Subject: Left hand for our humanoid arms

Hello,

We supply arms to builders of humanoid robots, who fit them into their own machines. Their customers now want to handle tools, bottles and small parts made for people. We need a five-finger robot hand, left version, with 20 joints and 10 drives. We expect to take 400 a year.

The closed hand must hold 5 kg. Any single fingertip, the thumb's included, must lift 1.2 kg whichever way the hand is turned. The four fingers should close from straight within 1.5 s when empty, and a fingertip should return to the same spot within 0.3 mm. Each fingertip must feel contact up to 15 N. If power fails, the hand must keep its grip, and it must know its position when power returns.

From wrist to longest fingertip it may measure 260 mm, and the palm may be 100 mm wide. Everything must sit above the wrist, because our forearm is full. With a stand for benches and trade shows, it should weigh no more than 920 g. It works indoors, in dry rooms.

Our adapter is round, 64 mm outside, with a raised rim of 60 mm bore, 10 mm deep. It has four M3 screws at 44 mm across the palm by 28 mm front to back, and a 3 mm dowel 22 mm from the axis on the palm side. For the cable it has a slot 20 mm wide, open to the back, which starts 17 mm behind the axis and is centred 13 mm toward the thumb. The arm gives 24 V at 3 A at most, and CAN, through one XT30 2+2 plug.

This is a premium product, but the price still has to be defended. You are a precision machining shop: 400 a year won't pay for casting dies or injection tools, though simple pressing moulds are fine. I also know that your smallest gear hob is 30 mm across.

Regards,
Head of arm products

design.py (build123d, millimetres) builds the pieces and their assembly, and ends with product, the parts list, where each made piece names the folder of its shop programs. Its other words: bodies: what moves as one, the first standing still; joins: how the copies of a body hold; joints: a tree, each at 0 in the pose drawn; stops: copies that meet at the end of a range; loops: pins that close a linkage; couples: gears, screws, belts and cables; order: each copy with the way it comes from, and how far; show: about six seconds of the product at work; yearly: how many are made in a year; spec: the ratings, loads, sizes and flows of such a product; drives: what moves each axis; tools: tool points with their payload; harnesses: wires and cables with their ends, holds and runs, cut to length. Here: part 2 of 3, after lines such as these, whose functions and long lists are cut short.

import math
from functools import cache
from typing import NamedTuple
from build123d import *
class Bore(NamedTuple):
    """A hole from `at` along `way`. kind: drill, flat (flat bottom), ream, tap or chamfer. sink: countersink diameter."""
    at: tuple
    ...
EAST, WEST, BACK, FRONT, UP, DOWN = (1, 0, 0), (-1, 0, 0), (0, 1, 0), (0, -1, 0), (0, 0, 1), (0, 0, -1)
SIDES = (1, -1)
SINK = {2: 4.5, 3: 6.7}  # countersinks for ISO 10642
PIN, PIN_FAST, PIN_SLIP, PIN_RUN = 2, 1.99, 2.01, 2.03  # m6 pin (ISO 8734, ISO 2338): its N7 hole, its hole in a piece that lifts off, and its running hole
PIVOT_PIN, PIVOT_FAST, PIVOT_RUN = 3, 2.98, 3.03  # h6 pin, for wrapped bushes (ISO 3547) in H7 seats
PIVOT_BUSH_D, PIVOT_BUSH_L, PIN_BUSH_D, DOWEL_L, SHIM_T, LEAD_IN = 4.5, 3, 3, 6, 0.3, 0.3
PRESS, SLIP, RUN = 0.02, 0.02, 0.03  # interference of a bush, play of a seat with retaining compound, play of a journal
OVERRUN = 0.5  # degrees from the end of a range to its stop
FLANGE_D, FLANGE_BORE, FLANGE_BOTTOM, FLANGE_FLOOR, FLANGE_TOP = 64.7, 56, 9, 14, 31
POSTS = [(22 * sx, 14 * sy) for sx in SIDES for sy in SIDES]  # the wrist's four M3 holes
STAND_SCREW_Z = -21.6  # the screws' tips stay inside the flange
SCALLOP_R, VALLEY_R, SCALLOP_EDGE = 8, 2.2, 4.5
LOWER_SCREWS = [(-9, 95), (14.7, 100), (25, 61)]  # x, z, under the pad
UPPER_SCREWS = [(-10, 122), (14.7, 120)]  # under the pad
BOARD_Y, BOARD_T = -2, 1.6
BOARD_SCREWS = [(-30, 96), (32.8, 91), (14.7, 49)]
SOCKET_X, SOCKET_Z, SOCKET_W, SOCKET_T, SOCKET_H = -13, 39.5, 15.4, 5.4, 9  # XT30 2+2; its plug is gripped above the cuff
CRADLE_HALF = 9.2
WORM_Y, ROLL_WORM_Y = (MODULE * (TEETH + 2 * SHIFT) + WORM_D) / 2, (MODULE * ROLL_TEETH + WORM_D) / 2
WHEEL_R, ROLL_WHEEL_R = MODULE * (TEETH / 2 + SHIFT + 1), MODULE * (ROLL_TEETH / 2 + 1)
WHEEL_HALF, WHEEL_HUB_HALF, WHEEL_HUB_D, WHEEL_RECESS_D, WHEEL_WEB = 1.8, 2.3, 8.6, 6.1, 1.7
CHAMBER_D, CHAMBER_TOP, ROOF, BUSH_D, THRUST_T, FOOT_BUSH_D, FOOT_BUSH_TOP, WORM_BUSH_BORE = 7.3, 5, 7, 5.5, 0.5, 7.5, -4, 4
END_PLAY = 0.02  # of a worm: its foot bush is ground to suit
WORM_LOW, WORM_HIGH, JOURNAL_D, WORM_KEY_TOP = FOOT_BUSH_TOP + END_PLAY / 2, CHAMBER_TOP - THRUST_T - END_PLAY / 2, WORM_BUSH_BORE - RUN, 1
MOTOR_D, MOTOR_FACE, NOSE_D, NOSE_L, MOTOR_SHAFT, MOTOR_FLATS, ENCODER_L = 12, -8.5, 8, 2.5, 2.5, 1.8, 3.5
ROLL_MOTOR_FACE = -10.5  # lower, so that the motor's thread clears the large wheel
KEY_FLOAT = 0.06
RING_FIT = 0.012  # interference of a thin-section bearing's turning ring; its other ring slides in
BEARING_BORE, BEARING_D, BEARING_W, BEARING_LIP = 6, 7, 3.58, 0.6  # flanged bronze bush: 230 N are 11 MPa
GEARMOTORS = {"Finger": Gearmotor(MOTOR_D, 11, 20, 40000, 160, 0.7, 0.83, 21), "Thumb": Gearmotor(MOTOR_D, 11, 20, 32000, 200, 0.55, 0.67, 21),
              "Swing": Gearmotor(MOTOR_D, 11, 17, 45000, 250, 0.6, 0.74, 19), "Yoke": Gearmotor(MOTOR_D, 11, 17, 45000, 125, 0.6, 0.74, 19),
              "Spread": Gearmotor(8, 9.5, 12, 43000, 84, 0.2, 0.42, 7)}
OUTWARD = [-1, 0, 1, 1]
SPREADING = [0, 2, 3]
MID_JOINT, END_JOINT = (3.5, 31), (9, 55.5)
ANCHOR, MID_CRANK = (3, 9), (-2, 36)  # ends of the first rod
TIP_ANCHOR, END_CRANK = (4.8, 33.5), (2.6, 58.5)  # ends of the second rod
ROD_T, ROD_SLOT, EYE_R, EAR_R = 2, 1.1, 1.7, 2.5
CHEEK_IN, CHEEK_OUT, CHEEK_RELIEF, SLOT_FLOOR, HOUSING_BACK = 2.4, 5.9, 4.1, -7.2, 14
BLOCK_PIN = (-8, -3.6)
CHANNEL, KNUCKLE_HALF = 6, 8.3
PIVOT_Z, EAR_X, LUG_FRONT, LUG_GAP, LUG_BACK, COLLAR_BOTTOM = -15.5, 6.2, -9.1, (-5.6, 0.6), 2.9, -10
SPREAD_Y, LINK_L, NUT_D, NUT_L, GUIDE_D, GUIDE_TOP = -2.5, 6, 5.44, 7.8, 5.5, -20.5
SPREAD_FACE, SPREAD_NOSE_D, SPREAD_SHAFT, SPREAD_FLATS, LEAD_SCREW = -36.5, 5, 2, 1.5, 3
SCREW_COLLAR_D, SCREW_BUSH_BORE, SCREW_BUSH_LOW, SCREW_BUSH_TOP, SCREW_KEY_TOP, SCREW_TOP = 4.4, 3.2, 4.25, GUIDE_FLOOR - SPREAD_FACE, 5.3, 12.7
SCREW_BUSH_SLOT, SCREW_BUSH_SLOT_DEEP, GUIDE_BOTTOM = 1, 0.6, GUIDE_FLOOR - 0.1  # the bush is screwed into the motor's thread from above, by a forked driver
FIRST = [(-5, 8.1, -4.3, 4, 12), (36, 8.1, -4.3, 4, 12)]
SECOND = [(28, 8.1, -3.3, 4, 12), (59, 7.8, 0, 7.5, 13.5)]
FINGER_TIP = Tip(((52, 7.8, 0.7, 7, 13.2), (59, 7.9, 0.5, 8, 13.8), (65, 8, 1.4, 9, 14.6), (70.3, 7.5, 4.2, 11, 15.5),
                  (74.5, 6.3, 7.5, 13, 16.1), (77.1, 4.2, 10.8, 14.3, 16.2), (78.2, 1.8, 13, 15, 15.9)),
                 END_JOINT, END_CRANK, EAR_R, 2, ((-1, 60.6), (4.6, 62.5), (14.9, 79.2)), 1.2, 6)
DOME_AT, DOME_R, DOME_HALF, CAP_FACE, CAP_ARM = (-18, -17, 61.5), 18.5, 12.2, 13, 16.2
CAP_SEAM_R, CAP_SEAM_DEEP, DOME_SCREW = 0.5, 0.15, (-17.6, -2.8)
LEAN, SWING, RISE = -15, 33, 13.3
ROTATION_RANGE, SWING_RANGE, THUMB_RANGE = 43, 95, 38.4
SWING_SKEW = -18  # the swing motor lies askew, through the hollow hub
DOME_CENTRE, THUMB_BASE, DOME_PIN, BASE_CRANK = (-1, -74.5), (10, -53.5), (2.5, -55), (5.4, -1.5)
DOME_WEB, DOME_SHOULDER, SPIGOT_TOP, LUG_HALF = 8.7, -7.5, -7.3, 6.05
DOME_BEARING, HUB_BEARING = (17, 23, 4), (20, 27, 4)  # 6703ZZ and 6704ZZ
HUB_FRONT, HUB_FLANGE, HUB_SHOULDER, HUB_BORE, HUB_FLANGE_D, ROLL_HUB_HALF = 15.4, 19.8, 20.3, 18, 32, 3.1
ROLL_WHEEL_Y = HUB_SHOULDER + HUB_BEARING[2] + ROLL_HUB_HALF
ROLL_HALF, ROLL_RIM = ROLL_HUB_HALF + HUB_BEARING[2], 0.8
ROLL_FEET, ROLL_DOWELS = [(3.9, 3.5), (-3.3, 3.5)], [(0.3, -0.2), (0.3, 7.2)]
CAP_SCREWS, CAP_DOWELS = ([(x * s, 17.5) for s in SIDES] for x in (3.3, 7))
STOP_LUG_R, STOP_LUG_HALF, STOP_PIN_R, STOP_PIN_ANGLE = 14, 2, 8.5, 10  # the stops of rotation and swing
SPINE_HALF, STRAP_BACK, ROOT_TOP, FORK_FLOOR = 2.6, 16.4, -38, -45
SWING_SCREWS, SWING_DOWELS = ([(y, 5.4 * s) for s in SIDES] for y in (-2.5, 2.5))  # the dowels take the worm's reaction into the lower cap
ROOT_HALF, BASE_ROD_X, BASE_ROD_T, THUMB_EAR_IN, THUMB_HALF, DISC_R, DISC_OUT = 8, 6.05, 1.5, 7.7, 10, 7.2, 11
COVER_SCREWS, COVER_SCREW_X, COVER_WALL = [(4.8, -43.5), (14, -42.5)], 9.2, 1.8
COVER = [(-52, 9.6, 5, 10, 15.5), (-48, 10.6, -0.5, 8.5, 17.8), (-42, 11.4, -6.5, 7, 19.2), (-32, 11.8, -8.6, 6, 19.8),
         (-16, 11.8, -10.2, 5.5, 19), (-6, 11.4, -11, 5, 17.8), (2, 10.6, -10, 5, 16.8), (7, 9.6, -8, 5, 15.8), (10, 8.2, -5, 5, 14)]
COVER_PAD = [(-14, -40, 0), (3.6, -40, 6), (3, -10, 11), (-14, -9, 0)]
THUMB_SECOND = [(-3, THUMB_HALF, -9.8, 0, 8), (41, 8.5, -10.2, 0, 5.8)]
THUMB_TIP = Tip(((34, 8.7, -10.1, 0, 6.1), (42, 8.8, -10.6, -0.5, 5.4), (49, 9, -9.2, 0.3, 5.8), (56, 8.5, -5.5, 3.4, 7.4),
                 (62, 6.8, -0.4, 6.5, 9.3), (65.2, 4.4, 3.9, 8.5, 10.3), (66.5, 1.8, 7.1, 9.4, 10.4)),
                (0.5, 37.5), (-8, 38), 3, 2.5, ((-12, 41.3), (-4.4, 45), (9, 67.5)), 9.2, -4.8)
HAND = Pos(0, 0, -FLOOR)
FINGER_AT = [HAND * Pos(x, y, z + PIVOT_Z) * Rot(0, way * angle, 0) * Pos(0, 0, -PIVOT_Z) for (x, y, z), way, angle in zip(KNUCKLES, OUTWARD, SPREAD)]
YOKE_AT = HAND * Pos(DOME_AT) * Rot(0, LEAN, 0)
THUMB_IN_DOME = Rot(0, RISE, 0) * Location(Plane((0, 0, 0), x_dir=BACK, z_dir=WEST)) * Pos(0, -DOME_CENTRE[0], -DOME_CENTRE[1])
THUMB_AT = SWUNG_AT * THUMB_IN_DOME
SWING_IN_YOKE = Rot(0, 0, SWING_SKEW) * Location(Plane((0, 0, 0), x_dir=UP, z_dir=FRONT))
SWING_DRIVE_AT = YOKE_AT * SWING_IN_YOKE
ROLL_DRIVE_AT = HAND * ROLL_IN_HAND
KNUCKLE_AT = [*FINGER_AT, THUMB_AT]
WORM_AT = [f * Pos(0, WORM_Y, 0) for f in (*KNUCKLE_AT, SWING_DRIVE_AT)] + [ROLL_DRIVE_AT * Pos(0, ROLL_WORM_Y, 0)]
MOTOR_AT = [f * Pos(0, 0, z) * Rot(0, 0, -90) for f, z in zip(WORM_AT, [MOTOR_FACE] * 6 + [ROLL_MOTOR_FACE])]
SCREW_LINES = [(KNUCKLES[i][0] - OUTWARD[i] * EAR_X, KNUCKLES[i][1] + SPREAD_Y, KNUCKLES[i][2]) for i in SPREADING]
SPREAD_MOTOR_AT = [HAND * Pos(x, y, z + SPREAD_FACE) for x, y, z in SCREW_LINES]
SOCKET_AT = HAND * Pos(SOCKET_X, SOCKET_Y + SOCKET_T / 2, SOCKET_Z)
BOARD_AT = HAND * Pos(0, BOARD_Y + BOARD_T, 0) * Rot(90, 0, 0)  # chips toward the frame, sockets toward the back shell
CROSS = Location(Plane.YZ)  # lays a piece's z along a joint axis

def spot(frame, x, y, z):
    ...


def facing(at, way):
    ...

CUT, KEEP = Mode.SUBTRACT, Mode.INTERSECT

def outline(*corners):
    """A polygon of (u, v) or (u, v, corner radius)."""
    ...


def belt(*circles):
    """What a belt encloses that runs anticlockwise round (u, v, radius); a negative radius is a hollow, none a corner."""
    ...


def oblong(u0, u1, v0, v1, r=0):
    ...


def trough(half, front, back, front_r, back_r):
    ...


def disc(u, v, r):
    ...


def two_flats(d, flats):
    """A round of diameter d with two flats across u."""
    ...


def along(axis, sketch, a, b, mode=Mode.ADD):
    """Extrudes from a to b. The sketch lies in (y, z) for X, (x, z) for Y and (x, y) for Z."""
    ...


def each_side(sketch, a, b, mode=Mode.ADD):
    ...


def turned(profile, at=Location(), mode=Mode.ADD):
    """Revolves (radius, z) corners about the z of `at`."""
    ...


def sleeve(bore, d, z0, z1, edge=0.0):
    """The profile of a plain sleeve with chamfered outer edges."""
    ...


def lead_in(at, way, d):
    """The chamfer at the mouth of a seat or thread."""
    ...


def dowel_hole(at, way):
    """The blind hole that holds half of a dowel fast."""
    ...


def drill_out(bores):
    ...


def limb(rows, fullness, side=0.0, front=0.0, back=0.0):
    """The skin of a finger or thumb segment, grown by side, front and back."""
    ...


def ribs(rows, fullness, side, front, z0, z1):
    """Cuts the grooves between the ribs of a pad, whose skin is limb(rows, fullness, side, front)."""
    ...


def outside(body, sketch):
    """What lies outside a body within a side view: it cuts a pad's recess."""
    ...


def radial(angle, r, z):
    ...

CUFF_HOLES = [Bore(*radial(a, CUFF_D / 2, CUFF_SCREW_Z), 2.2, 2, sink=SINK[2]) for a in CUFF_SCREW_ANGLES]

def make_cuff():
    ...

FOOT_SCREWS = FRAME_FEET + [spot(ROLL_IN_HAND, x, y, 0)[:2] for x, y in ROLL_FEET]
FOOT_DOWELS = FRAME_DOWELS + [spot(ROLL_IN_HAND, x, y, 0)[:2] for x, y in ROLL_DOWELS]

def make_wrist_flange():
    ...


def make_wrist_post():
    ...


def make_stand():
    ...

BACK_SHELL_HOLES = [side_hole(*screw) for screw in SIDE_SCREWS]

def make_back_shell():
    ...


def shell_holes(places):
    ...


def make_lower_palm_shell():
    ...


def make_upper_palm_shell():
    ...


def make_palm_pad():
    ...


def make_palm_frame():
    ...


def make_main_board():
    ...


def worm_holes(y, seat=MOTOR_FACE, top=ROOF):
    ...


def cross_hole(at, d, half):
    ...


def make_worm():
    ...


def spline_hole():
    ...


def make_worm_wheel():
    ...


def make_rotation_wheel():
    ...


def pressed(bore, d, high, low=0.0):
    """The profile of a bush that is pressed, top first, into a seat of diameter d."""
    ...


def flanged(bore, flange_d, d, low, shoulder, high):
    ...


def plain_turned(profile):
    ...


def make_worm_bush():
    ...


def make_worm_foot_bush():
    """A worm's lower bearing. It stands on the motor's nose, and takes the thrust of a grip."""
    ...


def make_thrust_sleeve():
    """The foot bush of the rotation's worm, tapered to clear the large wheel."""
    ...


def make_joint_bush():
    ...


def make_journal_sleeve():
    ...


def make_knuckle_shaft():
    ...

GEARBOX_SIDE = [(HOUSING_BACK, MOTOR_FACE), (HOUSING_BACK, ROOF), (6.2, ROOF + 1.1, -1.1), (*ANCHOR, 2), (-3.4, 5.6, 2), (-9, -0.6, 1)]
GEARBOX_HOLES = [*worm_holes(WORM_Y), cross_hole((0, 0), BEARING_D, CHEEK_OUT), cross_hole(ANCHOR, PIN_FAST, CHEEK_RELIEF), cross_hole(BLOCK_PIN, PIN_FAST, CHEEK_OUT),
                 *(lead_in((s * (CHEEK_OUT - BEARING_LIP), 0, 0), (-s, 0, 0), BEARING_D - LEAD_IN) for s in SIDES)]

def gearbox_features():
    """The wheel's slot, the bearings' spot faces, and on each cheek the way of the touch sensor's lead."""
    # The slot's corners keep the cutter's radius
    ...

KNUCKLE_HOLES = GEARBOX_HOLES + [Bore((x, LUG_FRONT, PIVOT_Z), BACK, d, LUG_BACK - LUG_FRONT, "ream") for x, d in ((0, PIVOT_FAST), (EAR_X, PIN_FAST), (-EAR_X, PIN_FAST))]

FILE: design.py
def make_knuckle_housing():
    with BuildPart() as housing:
        along("X", belt((-10, COLLAR_BOTTOM), (LUG_BACK, COLLAR_BOTTOM), (LUG_BACK, MOTOR_FACE), *GEARBOX_SIDE), -CHEEK_OUT, CHEEK_OUT)
        along("Z", trough(CHEEK_OUT, -10, HOUSING_BACK, 1.2, 5), -20, 20, KEEP)
        lug = belt((0, PIVOT_Z, 3.3), (EAR_X, PIVOT_Z, 1.9), (6.6, COLLAR_BOTTOM), (-6.6, COLLAR_BOTTOM), (-EAR_X, PIVOT_Z, 1.9))
        along("Y", lug, LUG_FRONT, LUG_GAP[0])
        along("Y", lug, LUG_GAP[1], LUG_BACK)
        gearbox_features()
        drill_out(KNUCKLE_HOLES)
    return housing.part


BLOCK_HALF = CHEEK_IN - 0.05
BLOCK_HOLES = [cross_hole(BLOCK_PIN, PIN_FAST, BLOCK_HALF)]


def make_knuckle_block():
    """The faceted brass block that closes the gearbox in front of the wheel."""
    with BuildPart() as block:
        along("X", outline((-10.3, SLOT_FLOOR), (-3.6, SLOT_FLOOR), (-2.4, 7.9, 0.5), (-4.4, 8.3, 0.5), (-10.3, 0.3, 0.5)), -BLOCK_HALF, BLOCK_HALF)
        along("X", disc(0, 0, WHEEL_R + 0.35), -BLOCK_HALF, BLOCK_HALF, CUT)
        drill_out(BLOCK_HOLES)
    return block.part


COLLAR_BACK = 16
COLLAR_HOLES = [Bore((0, COLLAR_BACK, -1), FRONT, 2, 2.2, "tap")]


def make_knuckle_collar():
    with BuildPart() as collar:
        along("Z", outline((-6.5, -13, 1.5), (6.5, -13, 1.5), (8.7, -8, 4), (8.7, COLLAR_BACK, 6.5), (-8.7, COLLAR_BACK, 6.5), (-8.7, -8, 4)), COLLAR_BOTTOM, ROOF)
        along("X", outline((-14, -11), (17, -11), (17, 0.5), (13.2, 6.8, 2), (11, 6.8, 1), (3, -4.8, 5), (-14, -4.8)), -10, 10, KEEP)
        along("Z", trough(CHEEK_OUT + 0.1, -10.6, HOUSING_BACK + 0.1, 1.6, 5), -11, 8, CUT)
        along("Y", disc(0, PIVOT_Z, SCALLOP_R + 0.4), -14, -10, CUT)  # rocks over its scallop
        along("Z", disc(0, WORM_Y, MOTOR_D / 2 + 0.2), -11, MOTOR_FACE + 0.2, CUT)  # room for the motor
        drill_out(COLLAR_HOLES)
    return collar.part


# ================================================================ spread drive
NUT_PROFILE = sleeve(0, NUT_D, -NUT_L, 2, 0.3)
NUT_HOLES = [Bore((0, 0, -NUT_L), UP, LEAD_SCREW, NUT_L - 2.2, "tap", through=False), Bore((0, -NUT_D / 2, 0), BACK, PIN_FAST, NUT_D, "ream")]
THRUST_WASHER_PROFILE = sleeve(2.2, SCREW_COLLAR_D, NOSE_L, NOSE_L + THRUST_T)
SCREW_BUSH_L = SCREW_BUSH_TOP - SCREW_BUSH_LOW
SCREW_BUSH_PROFILE = [*sleeve(SCREW_BUSH_BORE, SPREAD_NOSE_D, 0, SCREW_BUSH_L)[:2], *sleeve(SCREW_BUSH_BORE, SPREAD_NOSE_D, 0, SCREW_BUSH_L, LEAD_IN)[3:]]
SCREW_FOOT, SCREW_COLLAR_TOP, SCREW_NECK = NOSE_L + THRUST_T + END_PLAY / 2, SCREW_BUSH_LOW - END_PLAY / 2, SCREW_BUSH_TOP - 0.8
SCREW_PROFILE = [*sleeve(0, SCREW_COLLAR_D, SCREW_FOOT, SCREW_COLLAR_TOP)[:3], *sleeve(0, SCREW_BUSH_BORE - RUN, SCREW_COLLAR_TOP, SCREW_NECK)[1:3],
                 *sleeve(0, 2.3, SCREW_NECK, SCREW_BUSH_TOP)[1:3], (LEAD_SCREW / 2, SCREW_BUSH_TOP), *sleeve(0, LEAD_SCREW, SCREW_BUSH_TOP, SCREW_TOP, LEAD_IN)[3:]]
SCREW_KEY = (SPREAD_SHAFT + KEY_FLOAT, SPREAD_FLATS + KEY_FLOAT)
SCREW_PILOT = Bore((0, 0, SCREW_FOOT), UP, SPREAD_FLATS, 2.7, through=False)


def make_lead_screw():
    with BuildPart() as screw:
        turned(SCREW_PROFILE)
        drill_out([SCREW_PILOT])
        along("Z", two_flats(*SCREW_KEY), SCREW_FOOT, SCREW_KEY_TOP, CUT)  # seat of the motor's shaft
    return screw.part


def make_thrust_washer():
    return plain_turned(THRUST_WASHER_PROFILE)


def make_screw_bush():
    """A threaded gland. It takes the lead screw's pull, and sets its end play."""
    with BuildPart() as bush:
        turned(SCREW_BUSH_PROFILE)
        along("X", oblong(-SCREW_BUSH_SLOT / 2, SCREW_BUSH_SLOT / 2, 0, SCREW_BUSH_SLOT_DEEP), -SPREAD_NOSE_D, SPREAD_NOSE_D, CUT)
    return bush.part


def make_spread_nut():
    with BuildPart() as nut:
        turned(NUT_PROFILE)
        along("X", oblong(-ROD_SLOT, ROD_SLOT, -2.2, 3), -4, 4, CUT)
        drill_out(NUT_HOLES)
    return nut.part


# ================================================================ rods, each in its flat from eye to eye
class Rod(NamedTuple):
    length: float
    thick: float
    under: tuple = ()  # what the outline runs round between the eyes
    over: tuple = ()
    first_eye: float = EYE_R

    def sketch(self):
        return belt((0, 0, self.first_eye), *self.under, (self.length, 0, EYE_R), *self.over)

    def holes(self):
        return [Bore((x, 0, self.thick), DOWN, PIN_RUN, self.thick, "ream") for x in (0, self.length)]


SPREAD_LINK = Rod(LINK_L, ROD_T)
FIRST_ROD = Rod(math.dist(ANCHOR, MID_CRANK), ROD_T, ((8, 2.2, 6),), ((8, 4.8, -6),))  # bowed to clear the brass block
SECOND_ROD = Rod(math.dist(TIP_ANCHOR, END_CRANK), ROD_T, ((3.5, -0.3, 2),), ((2.62, 1.72, -1.6),), 1.5)  # hollowed to clear the joint's pin
THUMB_TIP_ROD = Rod(math.dist(ANCHOR, THUMB_TIP.crank), ROD_T, ((7.5, -5.6, -6), (22, -6.1, -6)), ((22, -3.5, 6), (7.5, -3.1, 6)))  # bowed under the segment's pad
THUMB_BASE_ROD = Rod(math.dist(DOME_PIN, BASE_CRANK), BASE_ROD_T, ((13, -8.6, -10),), ((13, -5.6, 10),))  # bowed over the cover's screw


def plain_rod(rod):
    with BuildPart() as piece:
        along("Z", rod.sketch(), 0, rod.thick)
        drill_out(rod.holes())
    return piece.part


def make_spread_link():
    return plain_rod(SPREAD_LINK)


def make_first_rod():
    return plain_rod(FIRST_ROD)


def make_second_rod():
    return plain_rod(SECOND_ROD)


def make_thumb_tip_rod():
    return plain_rod(THUMB_TIP_ROD)


def make_thumb_base_rod():
    return plain_rod(THUMB_BASE_ROD)


def rod_place(a, b, x):
    return Location(Plane((x, *a), x_dir=(0, b[0] - a[0], b[1] - a[1]), z_dir=EAST))


# ================================================================ finger
FIRST_FULL, SECOND_FULL, TIP_FULL, COVER_FULL, THUMB_FULL = (1, 0.76), (0.86, 0.74), (0.66, 0.7), (0.76, 0.84), (0.88, 0.78)
FIRST_PAD = [(-7, 14), (2, 14), (2, 25.6), (-7, 25.6)]
SECOND_PAD = [(-5, 35.5), (4.2, 35.5), (4.2, 54), (-5, 54)]
TONGUE, FORK = 2.5, 4.5
FIRST_HOLES = [cross_hole(MID_JOINT, PIN_FAST, TONGUE), cross_hole(TIP_ANCHOR, PIN_FAST, TONGUE)]
MIDDLE_BUSH_PROFILE = flanged(PIN_RUN, 3.8, PIN_BUSH_D, TONGUE + 0.05, FORK, 7.9)  # the flanges hold the tongue sideways
END_BUSH_PROFILE = pressed(PIN_RUN, PIN_BUSH_D, FINGER_TIP.blade, -FINGER_TIP.blade)


def make_middle_joint_bush():
    return plain_turned(MIDDLE_BUSH_PROFILE)


def make_end_joint_bush():
    return plain_turned(END_BUSH_PROFILE)


HEEL = ROOF + 0.1  # of the first segment: it stops on the gearbox's roof just past straight


def first_side():
    return belt((0, 0, 4.3), (10.1, HEEL), (13, HEEL), (13, 28.3), (5.6, 28.3), (-7, 23), (-7, 8))


def second_side():
    return belt((*MID_JOINT, EAR_R), (15, 28.5), (15, 52.8), (9, 52.8), (-5, 51), (-5, 42), (-1.5, 40.9, -1.1))


def make_first_segment():
    with BuildPart() as segment:
        add(limb(FIRST, FIRST_FULL))
        along("X", first_side(), -10, 10, KEEP)
        add(outside(limb(FIRST, FIRST_FULL, -0.8, -0.5), outline(*FIRST_PAD)), mode=CUT)
        each_side(disc(0, 0, 3.4), CHANNEL, KNUCKLE_HALF)
        along("Z", trough(CHANNEL, -2.6, 10.6, 2.6, 4.7), -5, 19.5, CUT)
        along("Z", trough(CHANNEL, -2.6, 7.8, 2.6, 1.6), 21, 30, CUT)
        along("Z", trough(CHANNEL, -2.6, 7.8, 2.6, 2.6), 19.5, 21, CUT)
        along("Y", oblong(-CHANNEL, CHANNEL, -8, 10.8, 1.1), -8, 2, CUT)  # window over the gearbox, with round corners
        along("Y", oblong(-CHANNEL, CHANNEL, -8, HEEL), 2, 14, CUT)
        along("X", belt((11, 21.5), (11, 27.6), (*TIP_ANCHOR, 1.8), (*MID_JOINT, 2.4), (4.7, 22.5, -3.1), (7.8, 21.5)), -TONGUE, TONGUE)
        along("X", oblong(0, 12, 28.8, 37), -ROD_SLOT, ROD_SLOT, CUT)
        along("X", oblong(-8, 0.5, 23, 30), -CHANNEL, CHANNEL, CUT)  # the rod and the next segment's lobes dip in here
        along("X", spline_hole(), -10, 10, CUT)
        drill_out(FIRST_HOLES)
    return segment.part


def make_first_pad():
    with BuildPart() as pad:
        add(limb(FIRST, FIRST_FULL, 0.4, 0.9))
        ribs(FIRST, FIRST_FULL, 0.4, 0.9, 15, 23)
        along("X", outline(*FIRST_PAD) & first_side(), -10, 10, KEEP)
        add(limb(FIRST, FIRST_FULL, -0.8, -0.5), mode=CUT)
    return pad.part


def blade(tip, roof):
    """The tongue that carries an end segment."""
    y, z = tip.joint
    along("X", belt((y - tip.ear + 0.1, roof), (y + tip.ear - 0.1, roof), (y, z, tip.ear - 0.1)), -tip.blade, tip.blade)


SECOND_HOLES = [cross_hole(MID_JOINT, PIN_BUSH_D, 8.2), cross_hole(MID_CRANK, PIN_FAST, CHANNEL), cross_hole(END_JOINT, PIN_BUSH_D, FINGER_TIP.blade)]


def make_second_segment():
    with BuildPart() as lobes:
        along("X", belt((1.5, 32, 3.2), (3, 39), (*MID_CRANK, 1.8)), -CHANNEL + 0.3, CHANNEL - 0.3)
        with Locations((0, 3.5, 34)):
            Sphere(8.2, rotation=(0, 0, 90), mode=KEEP)
    with BuildPart() as segment:
        add(limb(SECOND, SECOND_FULL))
        along("X", second_side(), -10, 10, KEEP)
        add(outside(limb(SECOND, SECOND_FULL, -0.8, -0.6), outline(*SECOND_PAD)), mode=CUT)
        add(lobes.part)
        along("Z", trough(FORK, 1.4, 10.6, 2.1, 2.6), 28, 47, CUT)
        along("Z", trough(FORK, 1.4, 6.6, 2.1, 1.6), 47, 56, CUT)
        along("Y", oblong(-FORK, FORK, 24, 34.2, 1.1), -6, 5, CUT)
        along("X", [oblong(-6, 2, 30, 39), oblong(-6, 2, 47.2, 56)], -ROD_SLOT, ROD_SLOT, CUT)
        blade(FINGER_TIP, 51)
        drill_out(SECOND_HOLES)
    return segment.part


def make_second_pad():
    with BuildPart() as pad:
        add(limb(SECOND, SECOND_FULL, 0.4, 0.7))
        ribs(SECOND, SECOND_FULL, 0.4, 0.7, 37.3, 50)
        along("X", outline(*SECOND_PAD) & second_side(), -10, 10, KEEP)
        add(limb(SECOND, SECOND_FULL, -0.8, -0.6), mode=CUT)
    return pad.part


# The touch array: 6 x 12 cells of film on a thin board, under which its scanning chip and its leads sit.
FILM_W, FILM_L, FILM_T, FILM_LEAD, CHIP_W, CHIP_T, CHIP_START = 9.6, 14.4, 0.8, (3.7, 1.5), 3, 0.9, 1.3


def tip_holes(tip):
    mouth = Vector(FILM_LEAD[0], tip.lead, tip.joint[1] - tip.ear)
    way = Vector(spot(film_place(tip), *FILM_LEAD, 0)) - mouth
    return [cross_hole(tip.joint, PIN_FAST, tip.rows[1][1] + 0.1), cross_hole(tip.crank, PIN_FAST, 7.5), Bore(tuple(mouth), tuple(way.normalized()), 2.2, way.length + 5)]


def pad_side(tip):
    front, bend, back = tip.seat
    return outline(front, (*bend, 3.1), back, (front[0], back[1]))


def film_place(tip):
    """The touch array lies on the pad's seat: its y runs to the fingertip, its z points into the pad."""
    (y0, z0), (y1, z1) = tip.seat[1:]
    return Location(Plane((0, y0, z0), x_dir=EAST, z_dir=(0, z0 - z1, y1 - y0))) * Pos(0, tip.film, 0)


def end_segment(tip):
    (y, z), (yc, zc), xl, yl = tip.joint, tip.crank, FILM_LEAD[0], tip.lead
    _, chip_y, chip_z = spot(film_place(tip), 0, CHIP_START + CHIP_W, -CHIP_T)
    pocket, slant = tip.blade + SHIM_T + 0.05, tip_holes(tip)[-1].way[1]
    with BuildPart() as segment:
        add(limb(tip.rows, TIP_FULL))
        along("X", belt((y, z, tip.ear), (y + 10, z - tip.ear), (y + 10, z + 35), (yc - 8, z + 35), (yc, zc, 1.8)), -10, 10, KEEP)
        along("X", pad_side(tip), -10, 10, CUT)
        along("Z", oblong(-pocket, pocket, y - 2.1 * tip.ear, y + tip.ear + 0.9, 1.05), z - 5, z + tip.ear + 0.2, CUT)
        along("Z", oblong(0, xl + 1.3, yl - 1.9, yl + 1.3 + 6 * slant, 1.05), z - 5, z + 2.3, CUT)  # room for the lead to bend
        along("Y", oblong(-CHIP_W / 2 - 0.5, CHIP_W / 2 + 0.5, chip_z - CHIP_W - 0.3, chip_z + 1, 1.05), -15, chip_y + 0.3, CUT)  # pocket for the sensor's chip
        along("X", oblong(yc - 5, y, z - 5, zc + 2), -ROD_SLOT, ROD_SLOT, CUT)
        drill_out(tip_holes(tip))
    return segment.part


def make_touch_array():
    with BuildPart() as film:
        along("Z", trough(FILM_W / 2, 0, FILM_L, 0.5, 4.2), 0, FILM_T)
        along("Z", oblong(-CHIP_W / 2, CHIP_W / 2, CHIP_START, CHIP_START + CHIP_W), -CHIP_T, 0)
    return film.part


def end_pad(tip):
    with BuildPart() as pad:
        add(limb(tip.rows, TIP_FULL, 0.1, 0.1))
        ribs(tip.rows, TIP_FULL, 0.1, 0.1, tip.seat[1][1] - 0.8, tip.rows[-3][0] - 1.5)
        along("X", pad_side(tip), -10, 10, KEEP)
        add(film_place(tip) * make_touch_array(), mode=CUT)
    return pad.part


def make_fingertip():
    return end_segment(FINGER_TIP)


def make_fingertip_pad():
    return end_pad(FINGER_TIP)


# ================================================================ thumb
def make_thumb_tip():
    return end_segment(THUMB_TIP)


def make_thumb_tip_pad():
    return end_pad(THUMB_TIP)


THUMB_PAD = [(-13, 17), (-4, 17), (-4, 36), (-13, 36)]
THUMB_SECOND_HOLES = [cross_hole(BASE_CRANK, PIN_FAST, DISC_OUT), cross_hole(THUMB_TIP.joint, PIN_BUSH_D, THUMB_TIP.blade)]


def thumb_second_side():
    end = THUMB_TIP.joint[1] - THUMB_TIP.ear - 0.05  # the tip stops on it just past straight
    return outline((-5, 3), (5, 3), (9, 11), (9, end), (1.3, end), (-13, 26.6), (-13, 9.6))


def make_thumb_second_segment():
    with BuildPart() as segment:
        add(limb(THUMB_SECOND, THUMB_FULL))
        along("X", thumb_second_side(), -12, 12, KEEP)
        add(outside(limb(THUMB_SECOND, THUMB_FULL, -0.8, -0.6), outline(*THUMB_PAD)), mode=CUT)
        for s in SIDES:
            turned([(0, THUMB_EAR_IN), (DISC_R, THUMB_EAR_IN), (DISC_R, DISC_OUT - 0.4), (DISC_R - 0.4, DISC_OUT), (3, DISC_OUT), (3, THUMB_HALF), (0, THUMB_HALF)], facing((0, 0, 0), (s, 0, 0)))
        along("Y", oblong(-THUMB_EAR_IN, THUMB_EAR_IN, -10, 8.2, 1.6), -14, 14, CUT)
        along("Y", oblong(-CHANNEL, CHANNEL, 0, 11.6, 1.6), -4.5, 14, CUT)
        along("Z", trough(5, -8, 4.8, 3.1, 3.1), 0, 26.5, CUT)
        along("Z", trough(5, -8, -2.4, 3.1, 1.6), 26.5, 38, CUT)
        along("X", oblong(-13, -7, 27.6, 38), -ROD_SLOT, ROD_SLOT, CUT)
        blade(THUMB_TIP, 31)
        along("X", spline_hole(), -12, 12, CUT)
        drill_out(THUMB_SECOND_HOLES)
    return segment.part


def make_thumb_second_pad():
    with BuildPart() as pad:
        add(limb(THUMB_SECOND, THUMB_FULL, 0.3, 0.7))
        along("X", outline(*THUMB_PAD) & thumb_second_side(), -12, 12, KEEP)
        add(limb(THUMB_SECOND, THUMB_FULL, -0.8, -0.6), mode=CUT)
    return pad.part


ROOT_SIDE = [(*THUMB_BASE, 2.9), (STRAP_BACK, FORK_FLOOR + 0.5), (STRAP_BACK, ROOT_TOP), (1, ROOT_TOP), (1, FORK_FLOOR + 0.5)]
CHASSIS_HOLES = (GEARBOX_HOLES + [cross_hole(THUMB_BASE, PIVOT_FAST, ROOT_HALF), Bore((0, WORM_Y, -49), UP, MOTOR_D + 0.2, 49 + MOTOR_FACE, "flat")]
                 + [Bore((s * ROOT_HALF, y, z), (-s, 0, 0), 1.6, 6.2, "tap") for s in SIDES for y, z in COVER_SCREWS])


def make_thumb_chassis():
    """The black frame of the thumb's first segment. A spine before the motor and a strap behind it join the knuckle gearbox to the base joint's fork."""
    with BuildPart() as chassis:
        along("X", belt((-10, -5.5), (-7, -10), (LUG_BACK, -10), (LUG_BACK, MOTOR_FACE), *GEARBOX_SIDE), -CHEEK_OUT, CHEEK_OUT)
        along("Z", trough(CHEEK_OUT, -10, HOUSING_BACK, 1.2, 5), -20, 20, KEEP)
        along("X", outline((-5, -8), (-2.3, ROOT_TOP - 2, 8), (1.5, FORK_FLOOR), (STRAP_BACK, ROOT_TOP - 2), (STRAP_BACK, -7, 3), (13, -2), (13, -8)), -SPINE_HALF, SPINE_HALF)
        along("X", oblong(WORM_Y - 5.7, WORM_Y + 5.7, ROOT_TOP, MOTOR_FACE, 3.1), -SPINE_HALF, SPINE_HALF, CUT)
        along("X", belt(*ROOT_SIDE), -ROOT_HALF, ROOT_HALF)
        each_side(outline((0, -37), (0, -58), (8.8, -58), (2.6, -43), (2.6, -37)), BASE_ROD_X - 0.2, 9, CUT)  # room for the base rods
        along("Y", oblong(-LUG_HALF - 0.1, LUG_HALF + 0.1, -62, FORK_FLOOR, 2.1), -3, 18, CUT)
        gearbox_features()
        drill_out(CHASSIS_HOLES)
    return chassis.part


def cover_skin(grow):
    return limb(COVER, COVER_FULL, grow, grow, grow)


def cover_holes(side):
    return [b for y, z in COVER_SCREWS for b in (Bore((side * 12, y, z), (-side, 0, 0), 3.3, 12 - COVER_SCREW_X, "flat"),
                                                 Bore((side * COVER_SCREW_X, y, z), (-side, 0, 0), 1.8, COVER_SCREW_X - ROOT_HALF))]


@cache
def make_thumb_back_cover():
    with BuildPart() as room:
        add(cover_skin(-COVER_WALL))
        along("X", oblong(-20, 25, -37, 6), -15, 15, KEEP)
        fillet(room.faces().filter_by(Plane.XY).edges(), 2.1)
    with BuildPart() as gearbox_room:
        along("Z", trough(CHEEK_OUT + 0.3, -5, HOUSING_BACK + 0.3, 2.5, 5), -14, ROOF + 2)
        fillet(gearbox_room.faces().filter_by(Plane.XY).edges(), 2.1)
    with BuildPart() as cover:
        add(cover_skin(0))
        along("X", belt((-15, -55), (22, -55), (22, 13), (8.3, 13), (0, 0, -DISC_R - 0.4), (-15, -8.6)), 0.05, 15, KEEP)
        add(outside(cover_skin(-0.7), outline(*COVER_PAD)), mode=CUT)
        add(room.part, mode=CUT)
        along("X", oblong(-2.6, STRAP_BACK + 0.2, -60, -35, 1.6), 0, ROOT_HALF, CUT)  # seat on the chassis
        along("X", outline((10, -38), (STRAP_BACK + 0.2, -38), (STRAP_BACK + 0.2, -6.5, 3), (13, -1), (10, -1)), 0, SPINE_HALF + 0.3, CUT)  # room for its strap
        add(gearbox_room.part, mode=CUT)
        along("X", oblong(-8.2, 0, -12, 0, 1.6), 0, CHEEK_OUT + 0.2, CUT)
        drill_out(cover_holes(1))
    return cover.part


def make_thumb_front_cover():
    with BuildPart() as cover:
        add(make_thumb_back_cover())
        mirror(about=Plane.YZ, mode=Mode.REPLACE)
    return cover.part


def make_thumb_first_pad():
    with BuildPart() as pad:
        add(cover_skin(0.5))
        along("X", outline(*COVER_PAD), -15, 15, KEEP)
        add(cover_skin(-0.7), mode=CUT)
    return pad.part


LUG_PINS = [spot(THUMB_IN_DOME, 0, *p)[::2] for p in (DOME_PIN, THUMB_BASE)]
DOME_SEAT = DOME_BEARING[1] - RING_FIT
DOME_ROOM = [(0, -DOME_HALF), (DOME_SEAT / 2, -DOME_HALF), (DOME_SEAT / 2, -DOME_HALF + DOME_BEARING[2]), (10.7, -DOME_HALF + DOME_BEARING[2]),
             (10.7, DOME_SHOULDER), (14.6, DOME_SHOULDER), (14.6, -5.4), (16.3, -5.4), (16.3, 5.4), (14.6, 5.4), (14.6, DOME_WEB), (0, DOME_WEB)]
STOP_PIN_AT = radial(STOP_PIN_ANGLE, STOP_PIN_R, DOME_WEB)[0]

DOME_THREADS = [Bore((DOME_SCREW[0], s * LUG_HALF, DOME_SCREW[1]), (0, -s, 0), 1.6, 4, "tap", through=False) for s in SIDES]
DOME_HOLES = [*(Bore((x, -LUG_HALF, z), BACK, d, 2 * LUG_HALF, "ream") for (x, z), d in zip(LUG_PINS, (PIN_FAST, PIVOT_BUSH_D))),
              *(Bore(tuple(Vector(b.at) - 4 * Vector(b.way)), b.way, 3.3, 4, "flat") for b in DOME_THREADS), *DOME_THREADS,
              Bore((*STOP_PIN_AT[:2], DOME_HALF), DOWN, PIN_FAST, DOME_HALF - DOME_WEB, "ream")]
DOME_KEY_ANGLE = 180 + SWING_SKEW - SWING


def make_thumb_dome():
    with BuildPart() as dome:
        Sphere(DOME_R)
        along("Z", disc(0, 0, 30), -DOME_HALF, DOME_HALF, KEEP)
        along("Y", belt((-12, 3.4), (*LUG_PINS[0], 2), (*LUG_PINS[1], 3.4), (-12, -12)), -LUG_HALF, LUG_HALF)
        turned(DOME_ROOM, mode=CUT)
        along("Y", oblong(-6, 30, DOME_SHOULDER, DOME_WEB, 3.1), -14, 20, CUT)  # the swing motor passes here
        along("X", oblong(-7, 7, 3.6, DOME_WEB, 1.6), -20, -10, CUT)  # window for the thumb's leads, with round corners
        along("Z", Rot(0, 0, DOME_KEY_ANGLE) * spline_hole(), DOME_WEB, DOME_HALF, CUT)
        drill_out(DOME_HOLES)
    return dome.part


def cap_holes(side):
    holes = [Bore((x, y, side * CAP_ARM), (0, 0, -side), 2.2, CAP_ARM - CAP_FACE, sink=SINK[2]) for x, y in CAP_SCREWS]
    holes += [Bore((x, y, side * CAP_ARM), (0, 0, -side), PIN_SLIP, CAP_ARM - CAP_FACE, "ream") for x, y in CAP_DOWELS]
    if side > 0:
        return holes + [Bore((0, 0, DOME_R), DOWN, BEARING_D, DOME_R - CAP_FACE, "ream"), lead_in((0, 0, CAP_FACE), UP, BEARING_D - LEAD_IN)]
    for x, y, _ in (spot(SWING_IN_YOKE, 0, *p) for p in SWING_SCREWS):
        holes += [Bore((x, y, -DOME_R), UP, 4.2, DOME_R + SWING_SCREW_Z, "flat"), Bore((x, y, SWING_SCREW_Z), UP, 2.2, SPIGOT_TOP - SWING_SCREW_Z)]
    return holes + [dowel_hole(spot(SWING_IN_YOKE, SPIGOT_TOP, *p), DOWN) for p in SWING_DOWELS]


SWING_SCREW_Z = -13.9
SPIGOT_R = (DOME_BEARING[0] - SLIP) / 2
SPIGOT_PROFILE = [(0, -CAP_FACE), (9.5, -CAP_FACE), (9.5, -DOME_HALF), (SPIGOT_R, -DOME_HALF), (SPIGOT_R, SPIGOT_TOP - 0.4), (SPIGOT_R - 0.4, SPIGOT_TOP), (0, SPIGOT_TOP)]


def yoke_cap(side):
    arm = [(7, 0), (7, 10.5), (8.9, HUB_FRONT, 2), (8.9, HUB_FLANGE + 0.3, 1)]
    with BuildPart() as cap:
        Sphere(DOME_R, rotation=(90, 0, 0))
        along("Z", disc(0, 0, 20), *sorted((side * CAP_FACE, side * 20)), KEEP)
        Torus(DOME_R + CAP_SEAM_R - CAP_SEAM_DEEP, CAP_SEAM_R, rotation=(0, 90, 90), mode=CUT)
        along("Z", outline(*arm, *((-x, *rest) for x, *rest in arm[::-1])), *sorted((side * CAP_FACE, side * CAP_ARM)))
        if side < 0:
            turned(SPIGOT_PROFILE)
        else:
            with BuildSketch(Plane.XY.offset(CAP_FACE)):  # the dome's stop pin runs in this groove
                with BuildLine(mode=Mode.PRIVATE):
                    track = CenterArc((0, 0), STOP_PIN_R, SWING + STOP_PIN_ANGLE, SWING_RANGE)
                SlotArc(track, PIN + 2 * STOP_PIN_R * math.radians(OVERRUN))
            extrude(amount=DOME_WEB + DOWEL_L + 0.3 - CAP_FACE, mode=CUT)
        drill_out(cap_holes(side))
    return cap.part


def make_upper_yoke_cap():
    return yoke_cap(1)


def make_lower_yoke_cap():
    return yoke_cap(-1)


SWING_FLOOR = -WHEEL_HUB_HALF - BEARING_LIP - 0.1
SWING_HOUSING_HOLES = [*worm_holes(WORM_Y), Bore((SWING_FLOOR, 0, 0), WEST, BEARING_D, SWING_FLOOR - SPIGOT_TOP, "ream"), lead_in((SWING_FLOOR, 0, 0), WEST, BEARING_D - LEAD_IN),
                       *(Bore((SWING_FLOOR, *p), WEST, 2, SWING_FLOOR - SPIGOT_TOP, "tap") for p in SWING_SCREWS),
                       *(Bore((SPIGOT_TOP, *p), EAST, PIN_SLIP, SWING_FLOOR - SPIGOT_TOP, "ream") for p in SWING_DOWELS)]


def make_swing_housing():
    with BuildPart() as housing:
        along("Z", trough(5, WORM_Y - 5, HOUSING_BACK, 0, 4.9), MOTOR_FACE, ROOF)
        along("X", outline((-6, MOTOR_FACE, 4), (WORM_Y, MOTOR_FACE), (WORM_Y, ROOF + 0.6), (-6, ROOF + 0.6, 4)), SPIGOT_TOP, SWING_FLOOR)
        along("X", disc(0, 0, WHEEL_R + 0.4), SWING_FLOOR, 6, CUT)
        drill_out(SWING_HOUSING_HOLES)
    return housing.part


HUB_END, HUB_SEAT = ROLL_WHEEL_Y + ROLL_HALF + 1.6, HUB_BEARING[0] + RING_FIT
HUB_GROOVE_D, HUB_GROOVE = 19.32, (ROLL_WHEEL_Y + ROLL_HALF, ROLL_WHEEL_Y + ROLL_HALF + 0.66)  # for a light spiral retaining ring
HUB_PROFILE = [(11.1, HUB_FRONT), (HUB_FLANGE_D / 2, HUB_FRONT), (HUB_FLANGE_D / 2, HUB_FLANGE), (11.2, HUB_FLANGE), (11.2, HUB_SHOULDER), (HUB_SEAT / 2, HUB_SHOULDER),
               (HUB_SEAT / 2, HUB_END - 0.4), (HUB_SEAT / 2 - 0.3, HUB_END), (HUB_BORE / 2, HUB_END), (HUB_BORE / 2, HUB_SHOULDER + 1.2)]
HUB_HOLES = [Bore((x, s * CAP_FACE, z), (0, -s, 0), 2, 4.4, "tap") for s in SIDES for x, z in CAP_SCREWS]
HUB_HOLES += [dowel_hole((x, s * CAP_FACE, z), (0, -s, 0)) for s in SIDES for x, z in CAP_DOWELS]


def make_yoke_hub():
    middle, half, floor = -LEAN - ROTATION_RANGE / 2, ROTATION_RANGE / 2 + OVERRUN, STOP_LUG_R - 1.2

    def flank(side, r):
        return spot(Rot(0, 0, middle + side * half), r, side * STOP_LUG_HALF, 0)[:2]
    notch = outline((*flank(-1, floor), 1.05), flank(-1, 24), flank(1, 24), (*flank(1, floor), 1.05), (*flank(0, floor / math.cos(math.radians(half))), floor))
    with BuildPart() as hub:
        turned(HUB_PROFILE)
        turned(sleeve(HUB_GROOVE_D, HUB_FLANGE_D, *HUB_GROOVE), mode=CUT)
        along("Z", oblong(-20, 20, -CAP_FACE, CAP_FACE), 0, 40, KEEP)
        along("Z", notch, HUB_FRONT, HUB_FLANGE, CUT)  # its ends stop on the housing's lug
        drill_out(HUB_HOLES)
    return hub.part


ROLL_FOOT, ROLL_ROOF = FLANGE_FLOOR - DOME_AT[2], 11
ROTATION_HOUSING_HOLES = [*worm_holes(ROLL_WORM_Y, ROLL_MOTOR_FACE, ROLL_ROOF), Bore((0, ROLL_WORM_Y, ROLL_MOTOR_FACE - 12), UP, MOTOR_D + 0.5, 12, "flat"),
                          *(Bore((x, y, ROLL_FOOT), UP, 3, 8, "tap", through=False) for x, y in ROLL_FEET), *(dowel_hole((x, y, ROLL_FOOT), UP) for x, y in ROLL_DOWELS)]


def make_rotation_housing():
    """A bearing sits on each side of the wheel's room, so that the hub is held both ways."""
    seat, room, back = (HUB_BEARING[1] + SLIP) / 2, ROLL_WHEEL_R + 0.15, -ROLL_HALF - ROLL_RIM
    socket = Pos(SOCKET_X - DOME_AT[0], SOCKET_Z - DOME_AT[2])
    with BuildPart() as housing:
        along("X", belt((-2, ROLL_FOOT), (9, ROLL_FOOT), (12.1, -14, -3.1), (0, 0, 15.3), (-5.1, -17.8, -3.1)), back, ROLL_HALF)
        along("X", socket * oblong(-CRADLE_HALF, CRADLE_HALF, 0, DOME_AT[2] - SOCKET_Z), back, -5)  # the wrist socket's cradle: floor, cheeks and ledge
        along("X", [socket * oblong(s * (SOCKET_W / 2 + 0.05), s * CRADLE_HALF, 0, SOCKET_H - 3.2) for s in SIDES], back - 4, back)
        along("X", socket * oblong(3.5, 7.5, SOCKET_H, SOCKET_H + 1.5), back - 0.8, back)
        along("X", oblong(STOP_LUG_R, STOP_LUG_R + 3.5, -STOP_LUG_HALF, STOP_LUG_HALF), 4, ROLL_WHEEL_Y - HUB_FRONT - 1)  # stop lug
        along("Z", trough(5, 8, ROLL_WORM_Y + 5, 0, 0), ROLL_MOTOR_FACE, ROLL_ROOF)
        for s, face in ((1, ROLL_HALF), (-1, -back)):
            turned([(0, 0), (room, 0), (room, ROLL_HUB_HALF), (seat, ROLL_HUB_HALF), (seat, face - LEAD_IN), (seat + 2 * LEAD_IN, face + LEAD_IN), (0, face + LEAD_IN)],
                   Location(Plane((0, 0, 0), x_dir=UP, z_dir=(s, 0, 0))), CUT)
        drill_out(ROTATION_HOUSING_HOLES)
    return housing.part


# ================================================================ bought parts
def make_gearmotor(unit, nose=NOSE_D, shaft=MOTOR_SHAFT):
    """Planetary head with a threaded nose, motor and encoder cap; the face that seats lies on z = 0. The leads leave on the axis, so it may seat at any angle."""
    r, head, cap = unit.d / 2, -unit.head_length, ENCODER_L - unit.length
    with BuildPart() as case:
        turned([(shaft + 0.1, -2), (shaft + 0.1, -0.95), (shaft / 2 + 0.02, -0.95), (shaft / 2 + 0.02, NOSE_L), (nose / 2, NOSE_L), (nose / 2, 0), (r, 0), (r, head + 0.2), (r - 0.2, head), (r, head - 0.2),
                (r, cap + 1), (r - 0.5, cap), (0.75 * r, cap), (0.75 * r, -unit.length), (0, -unit.length), (0, -2)])
    return case.part


def make_motor_shaft(d=MOTOR_SHAFT, flats=MOTOR_FLATS, top=WORM_KEY_TOP - MOTOR_FACE):
    with BuildPart() as shaft:
        along("Z", disc(0, 0, d), -2, -1)  # the last planet carrier, inside the head
        along("Z", disc(0, 0, d / 2), -1, NOSE_L)
        along("Z", two_flats(d, flats), NOSE_L, top)
    return shaft.part


def make_inner_ring(bore, d, width):
    return plain_turned(sleeve(bore, bore + (d - bore) / 3, 0, width))


def make_outer_ring(bore, d, width):
    inside = bore + (d - bore) / 3 + 0.1
    with BuildPart() as ring:
        turned(sleeve(d - (d - bore) / 3, d, 0, width))
        turned(sleeve(inside, d - 0.2, 0.2, width - 0.2))  # shields and balls
    return ring.part


def make_pivot_bush():
    return plain_turned(sleeve(PIVOT_RUN, PIVOT_BUSH_D + PRESS, 0, PIVOT_BUSH_L))


def make_washer():
    return plain_turned(sleeve(2.2, 5, 0, SHIM_T))


def make_hub_ring():
    with BuildPart() as ring:
        turned(sleeve(HUB_GROOVE_D, HUB_GROOVE_D + 2.28, 0, 0.56))
        along("Z", oblong(0, HUB_GROOVE_D, -1, 1), 0, 1, CUT)
    return ring.part


def make_pin(d, length):
    return plain_turned(sleeve(0, d, 0, length, d / 10))


def make_screw(standard, d, length):
    r, head = d / 2, {1.6: 1.5, 2: 1.9, 3: 2.75}[d]
    top = {"ISO4762": [(r, 0), (head, 0), (head, 0.9 * d), (head - 0.1 * d, d), (0, d)],
           "ISO10642": [(r, -0.62 * d), (1.12 * d, 0), (0, 0)],
           "ISO7045": [(r, 0), (d, 0), (d, 0.36 * d), (0.6 * d, 0.8 * d), (0, 0.8 * d)],
           "ISO4026": [(r, 0), (0, 0)]}[standard]
    with BuildPart() as screw:
        turned([(0, -length), (0.76 * r, -length), (r, -length + 0.12 * d), *top])
        with BuildSketch(Plane.XY.offset(top[-1][1])):
            if standard == "ISO7045":
                Rectangle(d, 0.25 * d)
                Rectangle(0.25 * d, d)
            else:
                RegularPolygon({"ISO4762": 0.4, "ISO10642": 0.33, "ISO4026": 0.22}[standard] * d, 6, major_radius=False)
        extrude(amount=-0.45 * d, mode=CUT)
    return screw.part


def make_wrist_socket():
    with BuildPart() as socket:
        along("Z", oblong(-SOCKET_W / 2, SOCKET_W / 2, -SOCKET_T / 2, SOCKET_T / 2, 1.5), 0, SOCKET_H)
        along("Z", oblong(-SOCKET_W / 2 + 0.7, SOCKET_W / 2 - 0.7, -2, 2, 1), 0, 3, CUT)
    return socket.part


PLUG_L = 10


def make_wrist_plug():
    with BuildPart() as plug:
        along("Z", oblong(-SOCKET_W / 2, SOCKET_W / 2, -SOCKET_T / 2 + 0.1, SOCKET_T / 2 - 0.1, 1.5), -PLUG_L, 0)
        along("Z", oblong(-SOCKET_W / 2 + 0.7, SOCKET_W / 2 - 0.7, -2 - PRESS, 2 + PRESS, 1), 0, 2.9)
    return plug.part


# ================================================================ places of the small parts
def across(frame, at, length):
    """A pin of that length, centred on a joint at (y, z)."""
    return frame * Pos(-length / 2, *at) * CROSS


def screwed(frame, bore):
    return frame * facing(bore.at, -Vector(bore.way))


EAR_PINS = [spot(FINGER_AT[i], -OUTWARD[i] * EAR_X, SPREAD_Y, PIVOT_Z) for i in SPREADING]
NUT_PINS = [(x, y, ear[2] - math.sqrt(LINK_L ** 2 - (ear[0] - x) ** 2)) for (x, y, _), ear in zip(SCREW_LINES, EAR_PINS)]
JOINT_BUSH_AT = ([f * facing((s * CHEEK_OUT, 0, 0), (-s, 0, 0)) for f in KNUCKLE_AT for s in SIDES]
                 + [YOKE_AT * facing((0, 0, SWING_FLOOR + BEARING_LIP), DOWN), YOKE_AT * Pos(0, 0, CAP_FACE - BEARING_LIP)])
JOURNAL_SLEEVE_AT = [f * facing((0, 0, 0), (s, 0, 0)) for f in FINGER_AT for s in SIDES] + [YOKE_AT * facing((0, 0, 0), DOWN), YOKE_AT * Pos(0, 0, DOME_HALF - WHEEL_WEB)]
SHAFT_END_AT = [f * facing((s * x, 0, 0), (s, 0, 0)) for f, x in zip(KNUCKLE_AT, [KNUCKLE_HALF] * 4 + [THUMB_HALF]) for s in SIDES]
PIVOT_BUSH_AT = ([FINGER_AT[i] * facing((0, SPREAD_Y + s * 0.05, PIVOT_Z), (0, s, 0)) for i in SPREADING for s in SIDES]
                 + [THUMB_AT * facing((s * LUG_HALF, *THUMB_BASE), (-s, 0, 0)) for s in SIDES])
HUB_AT = YOKE_AT * Rot(-90, 0, 0)
HUB_BEARING_AT = [HUB_AT * Pos(0, 0, z) for z in (HUB_SHOULDER, ROLL_WHEEL_Y + ROLL_HUB_HALF)]
TIPS = [FINGER_TIP] * 4 + [THUMB_TIP]

if __name__ == "__main__":
    def copies(piece, places):
        return [place * piece for place in places]

    assembly = Compound(children=[
        HAND * make_stand(),  # Stand-1
        *copies(make_wrist_post(), [HAND * Pos(x, y, 0) for x, y in POSTS]),  # Wrist post
        *copies(make_screw("ISO4762", 3, 35), [HAND * facing((x, y, STAND_SCREW_Z), DOWN) for x, y in POSTS]),  # Stand screw
        HAND * make_wrist_flange(),  # Wrist flange-1
        HAND * make_cuff(),  # Cuff-1
        *copies(make_screw("ISO10642", 2, 5), [screwed(HAND, b) for b in CUFF_HOLES]),  # Cuff screw
        HAND * make_palm_frame(),  # Palm frame-1
        *copies(make_screw("ISO10642", 3, 12), [HAND * facing((x, y, FLANGE_BOTTOM), DOWN) for x, y in FOOT_SCREWS]),  # Foot screw
        *copies(make_pin(PIN, DOWEL_L), [HAND * Pos(x, y, FLANGE_FLOOR - DOWEL_L / 2) for x, y in FOOT_DOWELS]),  # Foot pin
        HAND * make_back_shell(),  # Back shell-1
        *copies(make_screw("ISO10642", 2, 6), [screwed(HAND, b) for b in BACK_SHELL_HOLES]),  # Side screw
        HAND * make_lower_palm_shell(),  # Lower palm shell-1
        HAND * make_upper_palm_shell(),  # Upper palm shell-1
        *copies(make_screw("ISO10642", 2, 12), [screwed(HAND, b) for b in shell_holes(LOWER_SCREWS + UPPER_SCREWS)]),  # Palm screw
        HAND * make_palm_pad(),  # Palm pad-1
        BOARD_AT * make_main_board(),  # Main board-1
        *copies(make_screw("ISO7045", 2, 6), [HAND * facing((x, BOARD_Y + BOARD_T, z), BACK) for x, z in BOARD_SCREWS]),  # Board screw
        SOCKET_AT * make_wrist_socket(),  # Wrist socket-1
        SOCKET_AT * make_wrist_plug(),  # Wrist plug-1

        *copies(make_gearmotor(GEARMOTORS["Finger"]), MOTOR_AT[:4]),  # Finger motor
        *copies(make_motor_shaft(), MOTOR_AT[:4]),  # Finger motor shaft
        MOTOR_AT[4] * make_gearmotor(GEARMOTORS["Thumb"]),  # Thumb motor-1
        MOTOR_AT[4] * make_motor_shaft(),  # Thumb motor shaft-1
        MOTOR_AT[5] * make_gearmotor(GEARMOTORS["Swing"]),  # Swing motor-1
        MOTOR_AT[5] * make_motor_shaft(),  # Swing motor shaft-1
        MOTOR_AT[6] * make_gearmotor(GEARMOTORS["Yoke"]),  # Yoke motor-1
        MOTOR_AT[6] * make_motor_shaft(),  # Yoke motor shaft-1
        *copies(make_worm(), [f * Rot(0, 0, -90) for f in WORM_AT]),  # Worm
        *copies(make_worm_bush(), WORM_AT),  # Worm bush
        *copies(make_worm_foot_bush(), WORM_AT[:6]),  # Worm foot bush
        WORM_AT[6] * make_thrust_sleeve(),  # Thrust sleeve-1
        *copies(make_worm_wheel(), [f * CROSS for f in (*KNUCKLE_AT, SWING_DRIVE_AT)]),  # Worm wheel
        *copies(make_joint_bush(), JOINT_BUSH_AT),  # Joint bush
        *copies(make_journal_sleeve(), JOURNAL_SLEEVE_AT),  # Journal sleeve
        *copies(make_knuckle_block(), KNUCKLE_AT),  # Knuckle block
        *copies(make_pin(PIN, 10), [across(f, BLOCK_PIN, 10) for f in KNUCKLE_AT]),  # Block pin
        *copies(make_pin(PIN, 8), [across(f, ANCHOR, 8) for f in KNUCKLE_AT]),  # Anchor pin
        *copies(make_washer(), SHAFT_END_AT),  # Shaft washer
        *copies(make_screw("ISO7045", 2, 4), [f * Pos(0, 0, SHIM_T) for f in SHAFT_END_AT]),  # Shaft screw

        *copies(make_knuckle_housing(), FINGER_AT),  # Knuckle housing
        *copies(make_knuckle_collar(), FINGER_AT),  # Knuckle collar
        *copies(make_screw("ISO4026", 2, 2), [screwed(f, COLLAR_HOLES[0]) for f in FINGER_AT]),  # Collar screw
        *copies(make_knuckle_shaft(), [f * CROSS for f in FINGER_AT]),  # Knuckle shaft
        *copies(make_first_segment(), FINGER_AT),  # First segment
        *copies(make_first_pad(), FINGER_AT),  # First pad
        *copies(make_second_segment(), FINGER_AT),  # Second segment
        *copies(make_second_pad(), FINGER_AT),  # Second pad
        *copies(make_fingertip(), FINGER_AT),  # Fingertip
        *copies(make_fingertip_pad(), FINGER_AT),  # Fingertip pad
        *copies(make_touch_array(), [f * film_place(t) for f, t in zip(KNUCKLE_AT, TIPS)]),  # Touch array
        *copies(make_first_rod(), [f * rod_place(ANCHOR, MID_CRANK, -ROD_T / 2) for f in FINGER_AT]),  # First rod
        *copies(make_second_rod(), [f * rod_place(TIP_ANCHOR, END_CRANK, -ROD_T / 2) for f in FINGER_AT]),  # Second rod
        *copies(make_pin(PIN, 16), [across(f, MID_JOINT, 16) for f in FINGER_AT]),  # Middle joint pin
        *copies(make_middle_joint_bush(), [f * facing((0, *MID_JOINT), (s, 0, 0)) for f in FINGER_AT for s in SIDES]),  # Middle joint bush
        *copies(make_pin(PIN, 8), [across(f, MID_CRANK, 8) for f in FINGER_AT]),  # Middle crank pin
        *copies(make_pin(PIN, 5), [across(f, TIP_ANCHOR, 5) for f in FINGER_AT]),  # Tongue pin
        *copies(make_pin(PIN, 14), [across(f, END_JOINT, 14) for f in FINGER_AT]),  # End joint pin
        *copies(make_end_joint_bush(), [f * Pos(0, *t.joint) * CROSS for f, t in zip(KNUCKLE_AT, TIPS)]),  # End joint bush
        *copies(make_pin(PIN, 10), [across(f, t.crank, 10) for f, t in zip(KNUCKLE_AT, TIPS)]),  # End crank pin
        *copies(make_washer(), [f * facing((s * t.blade, *t.joint), (s, 0, 0)) for f, t in zip(KNUCKLE_AT, TIPS) for s in SIDES]),  # End joint washer

        *copies(make_pin(PIVOT_PIN, 12), [f * facing((0, LUG_FRONT, PIVOT_Z), BACK) for f in FINGER_AT]),  # Pivot pin
        *copies(make_pivot_bush(), PIVOT_BUSH_AT),  # Pivot bush
        *copies(make_pin(PIN, 12), [f * facing((-(way or -1) * EAR_X, LUG_FRONT, PIVOT_Z), BACK) for f, way in zip(FINGER_AT, OUTWARD)]),  # Ear pin
        *copies(make_spread_link(), [Location(Plane(a, x_dir=Vector(b) - Vector(a), z_dir=BACK)) * Pos(0, 0, -ROD_T / 2) for a, b in zip(NUT_PINS, EAR_PINS)]),  # Spread link
        *copies(make_spread_nut(), [Pos(p) for p in NUT_PINS]),  # Spread nut
        *copies(make_pin(PIN, 5), [facing(p, BACK) * Pos(0, 0, -2.5) for p in NUT_PINS]),  # Nut pin
        *copies(make_gearmotor(GEARMOTORS["Spread"], SPREAD_NOSE_D, SPREAD_SHAFT), SPREAD_MOTOR_AT),  # Spread motor
        *copies(make_motor_shaft(SPREAD_SHAFT, SPREAD_FLATS, SCREW_KEY_TOP - 0.2), SPREAD_MOTOR_AT),  # Spread motor shaft
        *copies(make_thrust_washer(), SPREAD_MOTOR_AT),  # Thrust washer
        *copies(make_lead_screw(), SPREAD_MOTOR_AT),  # Lead screw
        *copies(make_screw_bush(), [f * facing((0, 0, SCREW_BUSH_TOP), DOWN) for f in SPREAD_MOTOR_AT]),  # Screw bush

        ROLL_DRIVE_AT * make_rotation_housing(),  # Rotation housing-1
        ROLL_DRIVE_AT * CROSS * make_rotation_wheel(),  # Rotation wheel-1
        *copies(make_outer_ring(*HUB_BEARING), HUB_BEARING_AT),  # Hub bearing outer ring
        *copies(make_inner_ring(*HUB_BEARING), HUB_BEARING_AT),  # Hub bearing inner ring
        HUB_AT * make_yoke_hub(),  # Yoke hub-1
        HUB_AT * Pos(0, 0, HUB_GROOVE[0]) * make_hub_ring(),  # Hub ring-1
        YOKE_AT * make_upper_yoke_cap(),  # Upper yoke cap-1
        YOKE_AT * make_lower_yoke_cap(),  # Lower yoke cap-1
        *copies(make_screw("ISO10642", 2, 6), [screwed(YOKE_AT, b) for s in SIDES for b in cap_holes(s)[:2]]),  # Cap screw
        *copies(make_pin(PIN, DOWEL_L), [YOKE_AT * Pos(x, y, s * CAP_FACE - DOWEL_L / 2) for s in SIDES for x, y in CAP_DOWELS]),  # Cap pin
        SWING_DRIVE_AT * make_swing_housing(),  # Swing housing-1
        *copies(make_screw("ISO4762", 2, 10), [SWING_DRIVE_AT * facing((SWING_SCREW_Z, *p), WEST) for p in SWING_SCREWS]),  # Swing screw
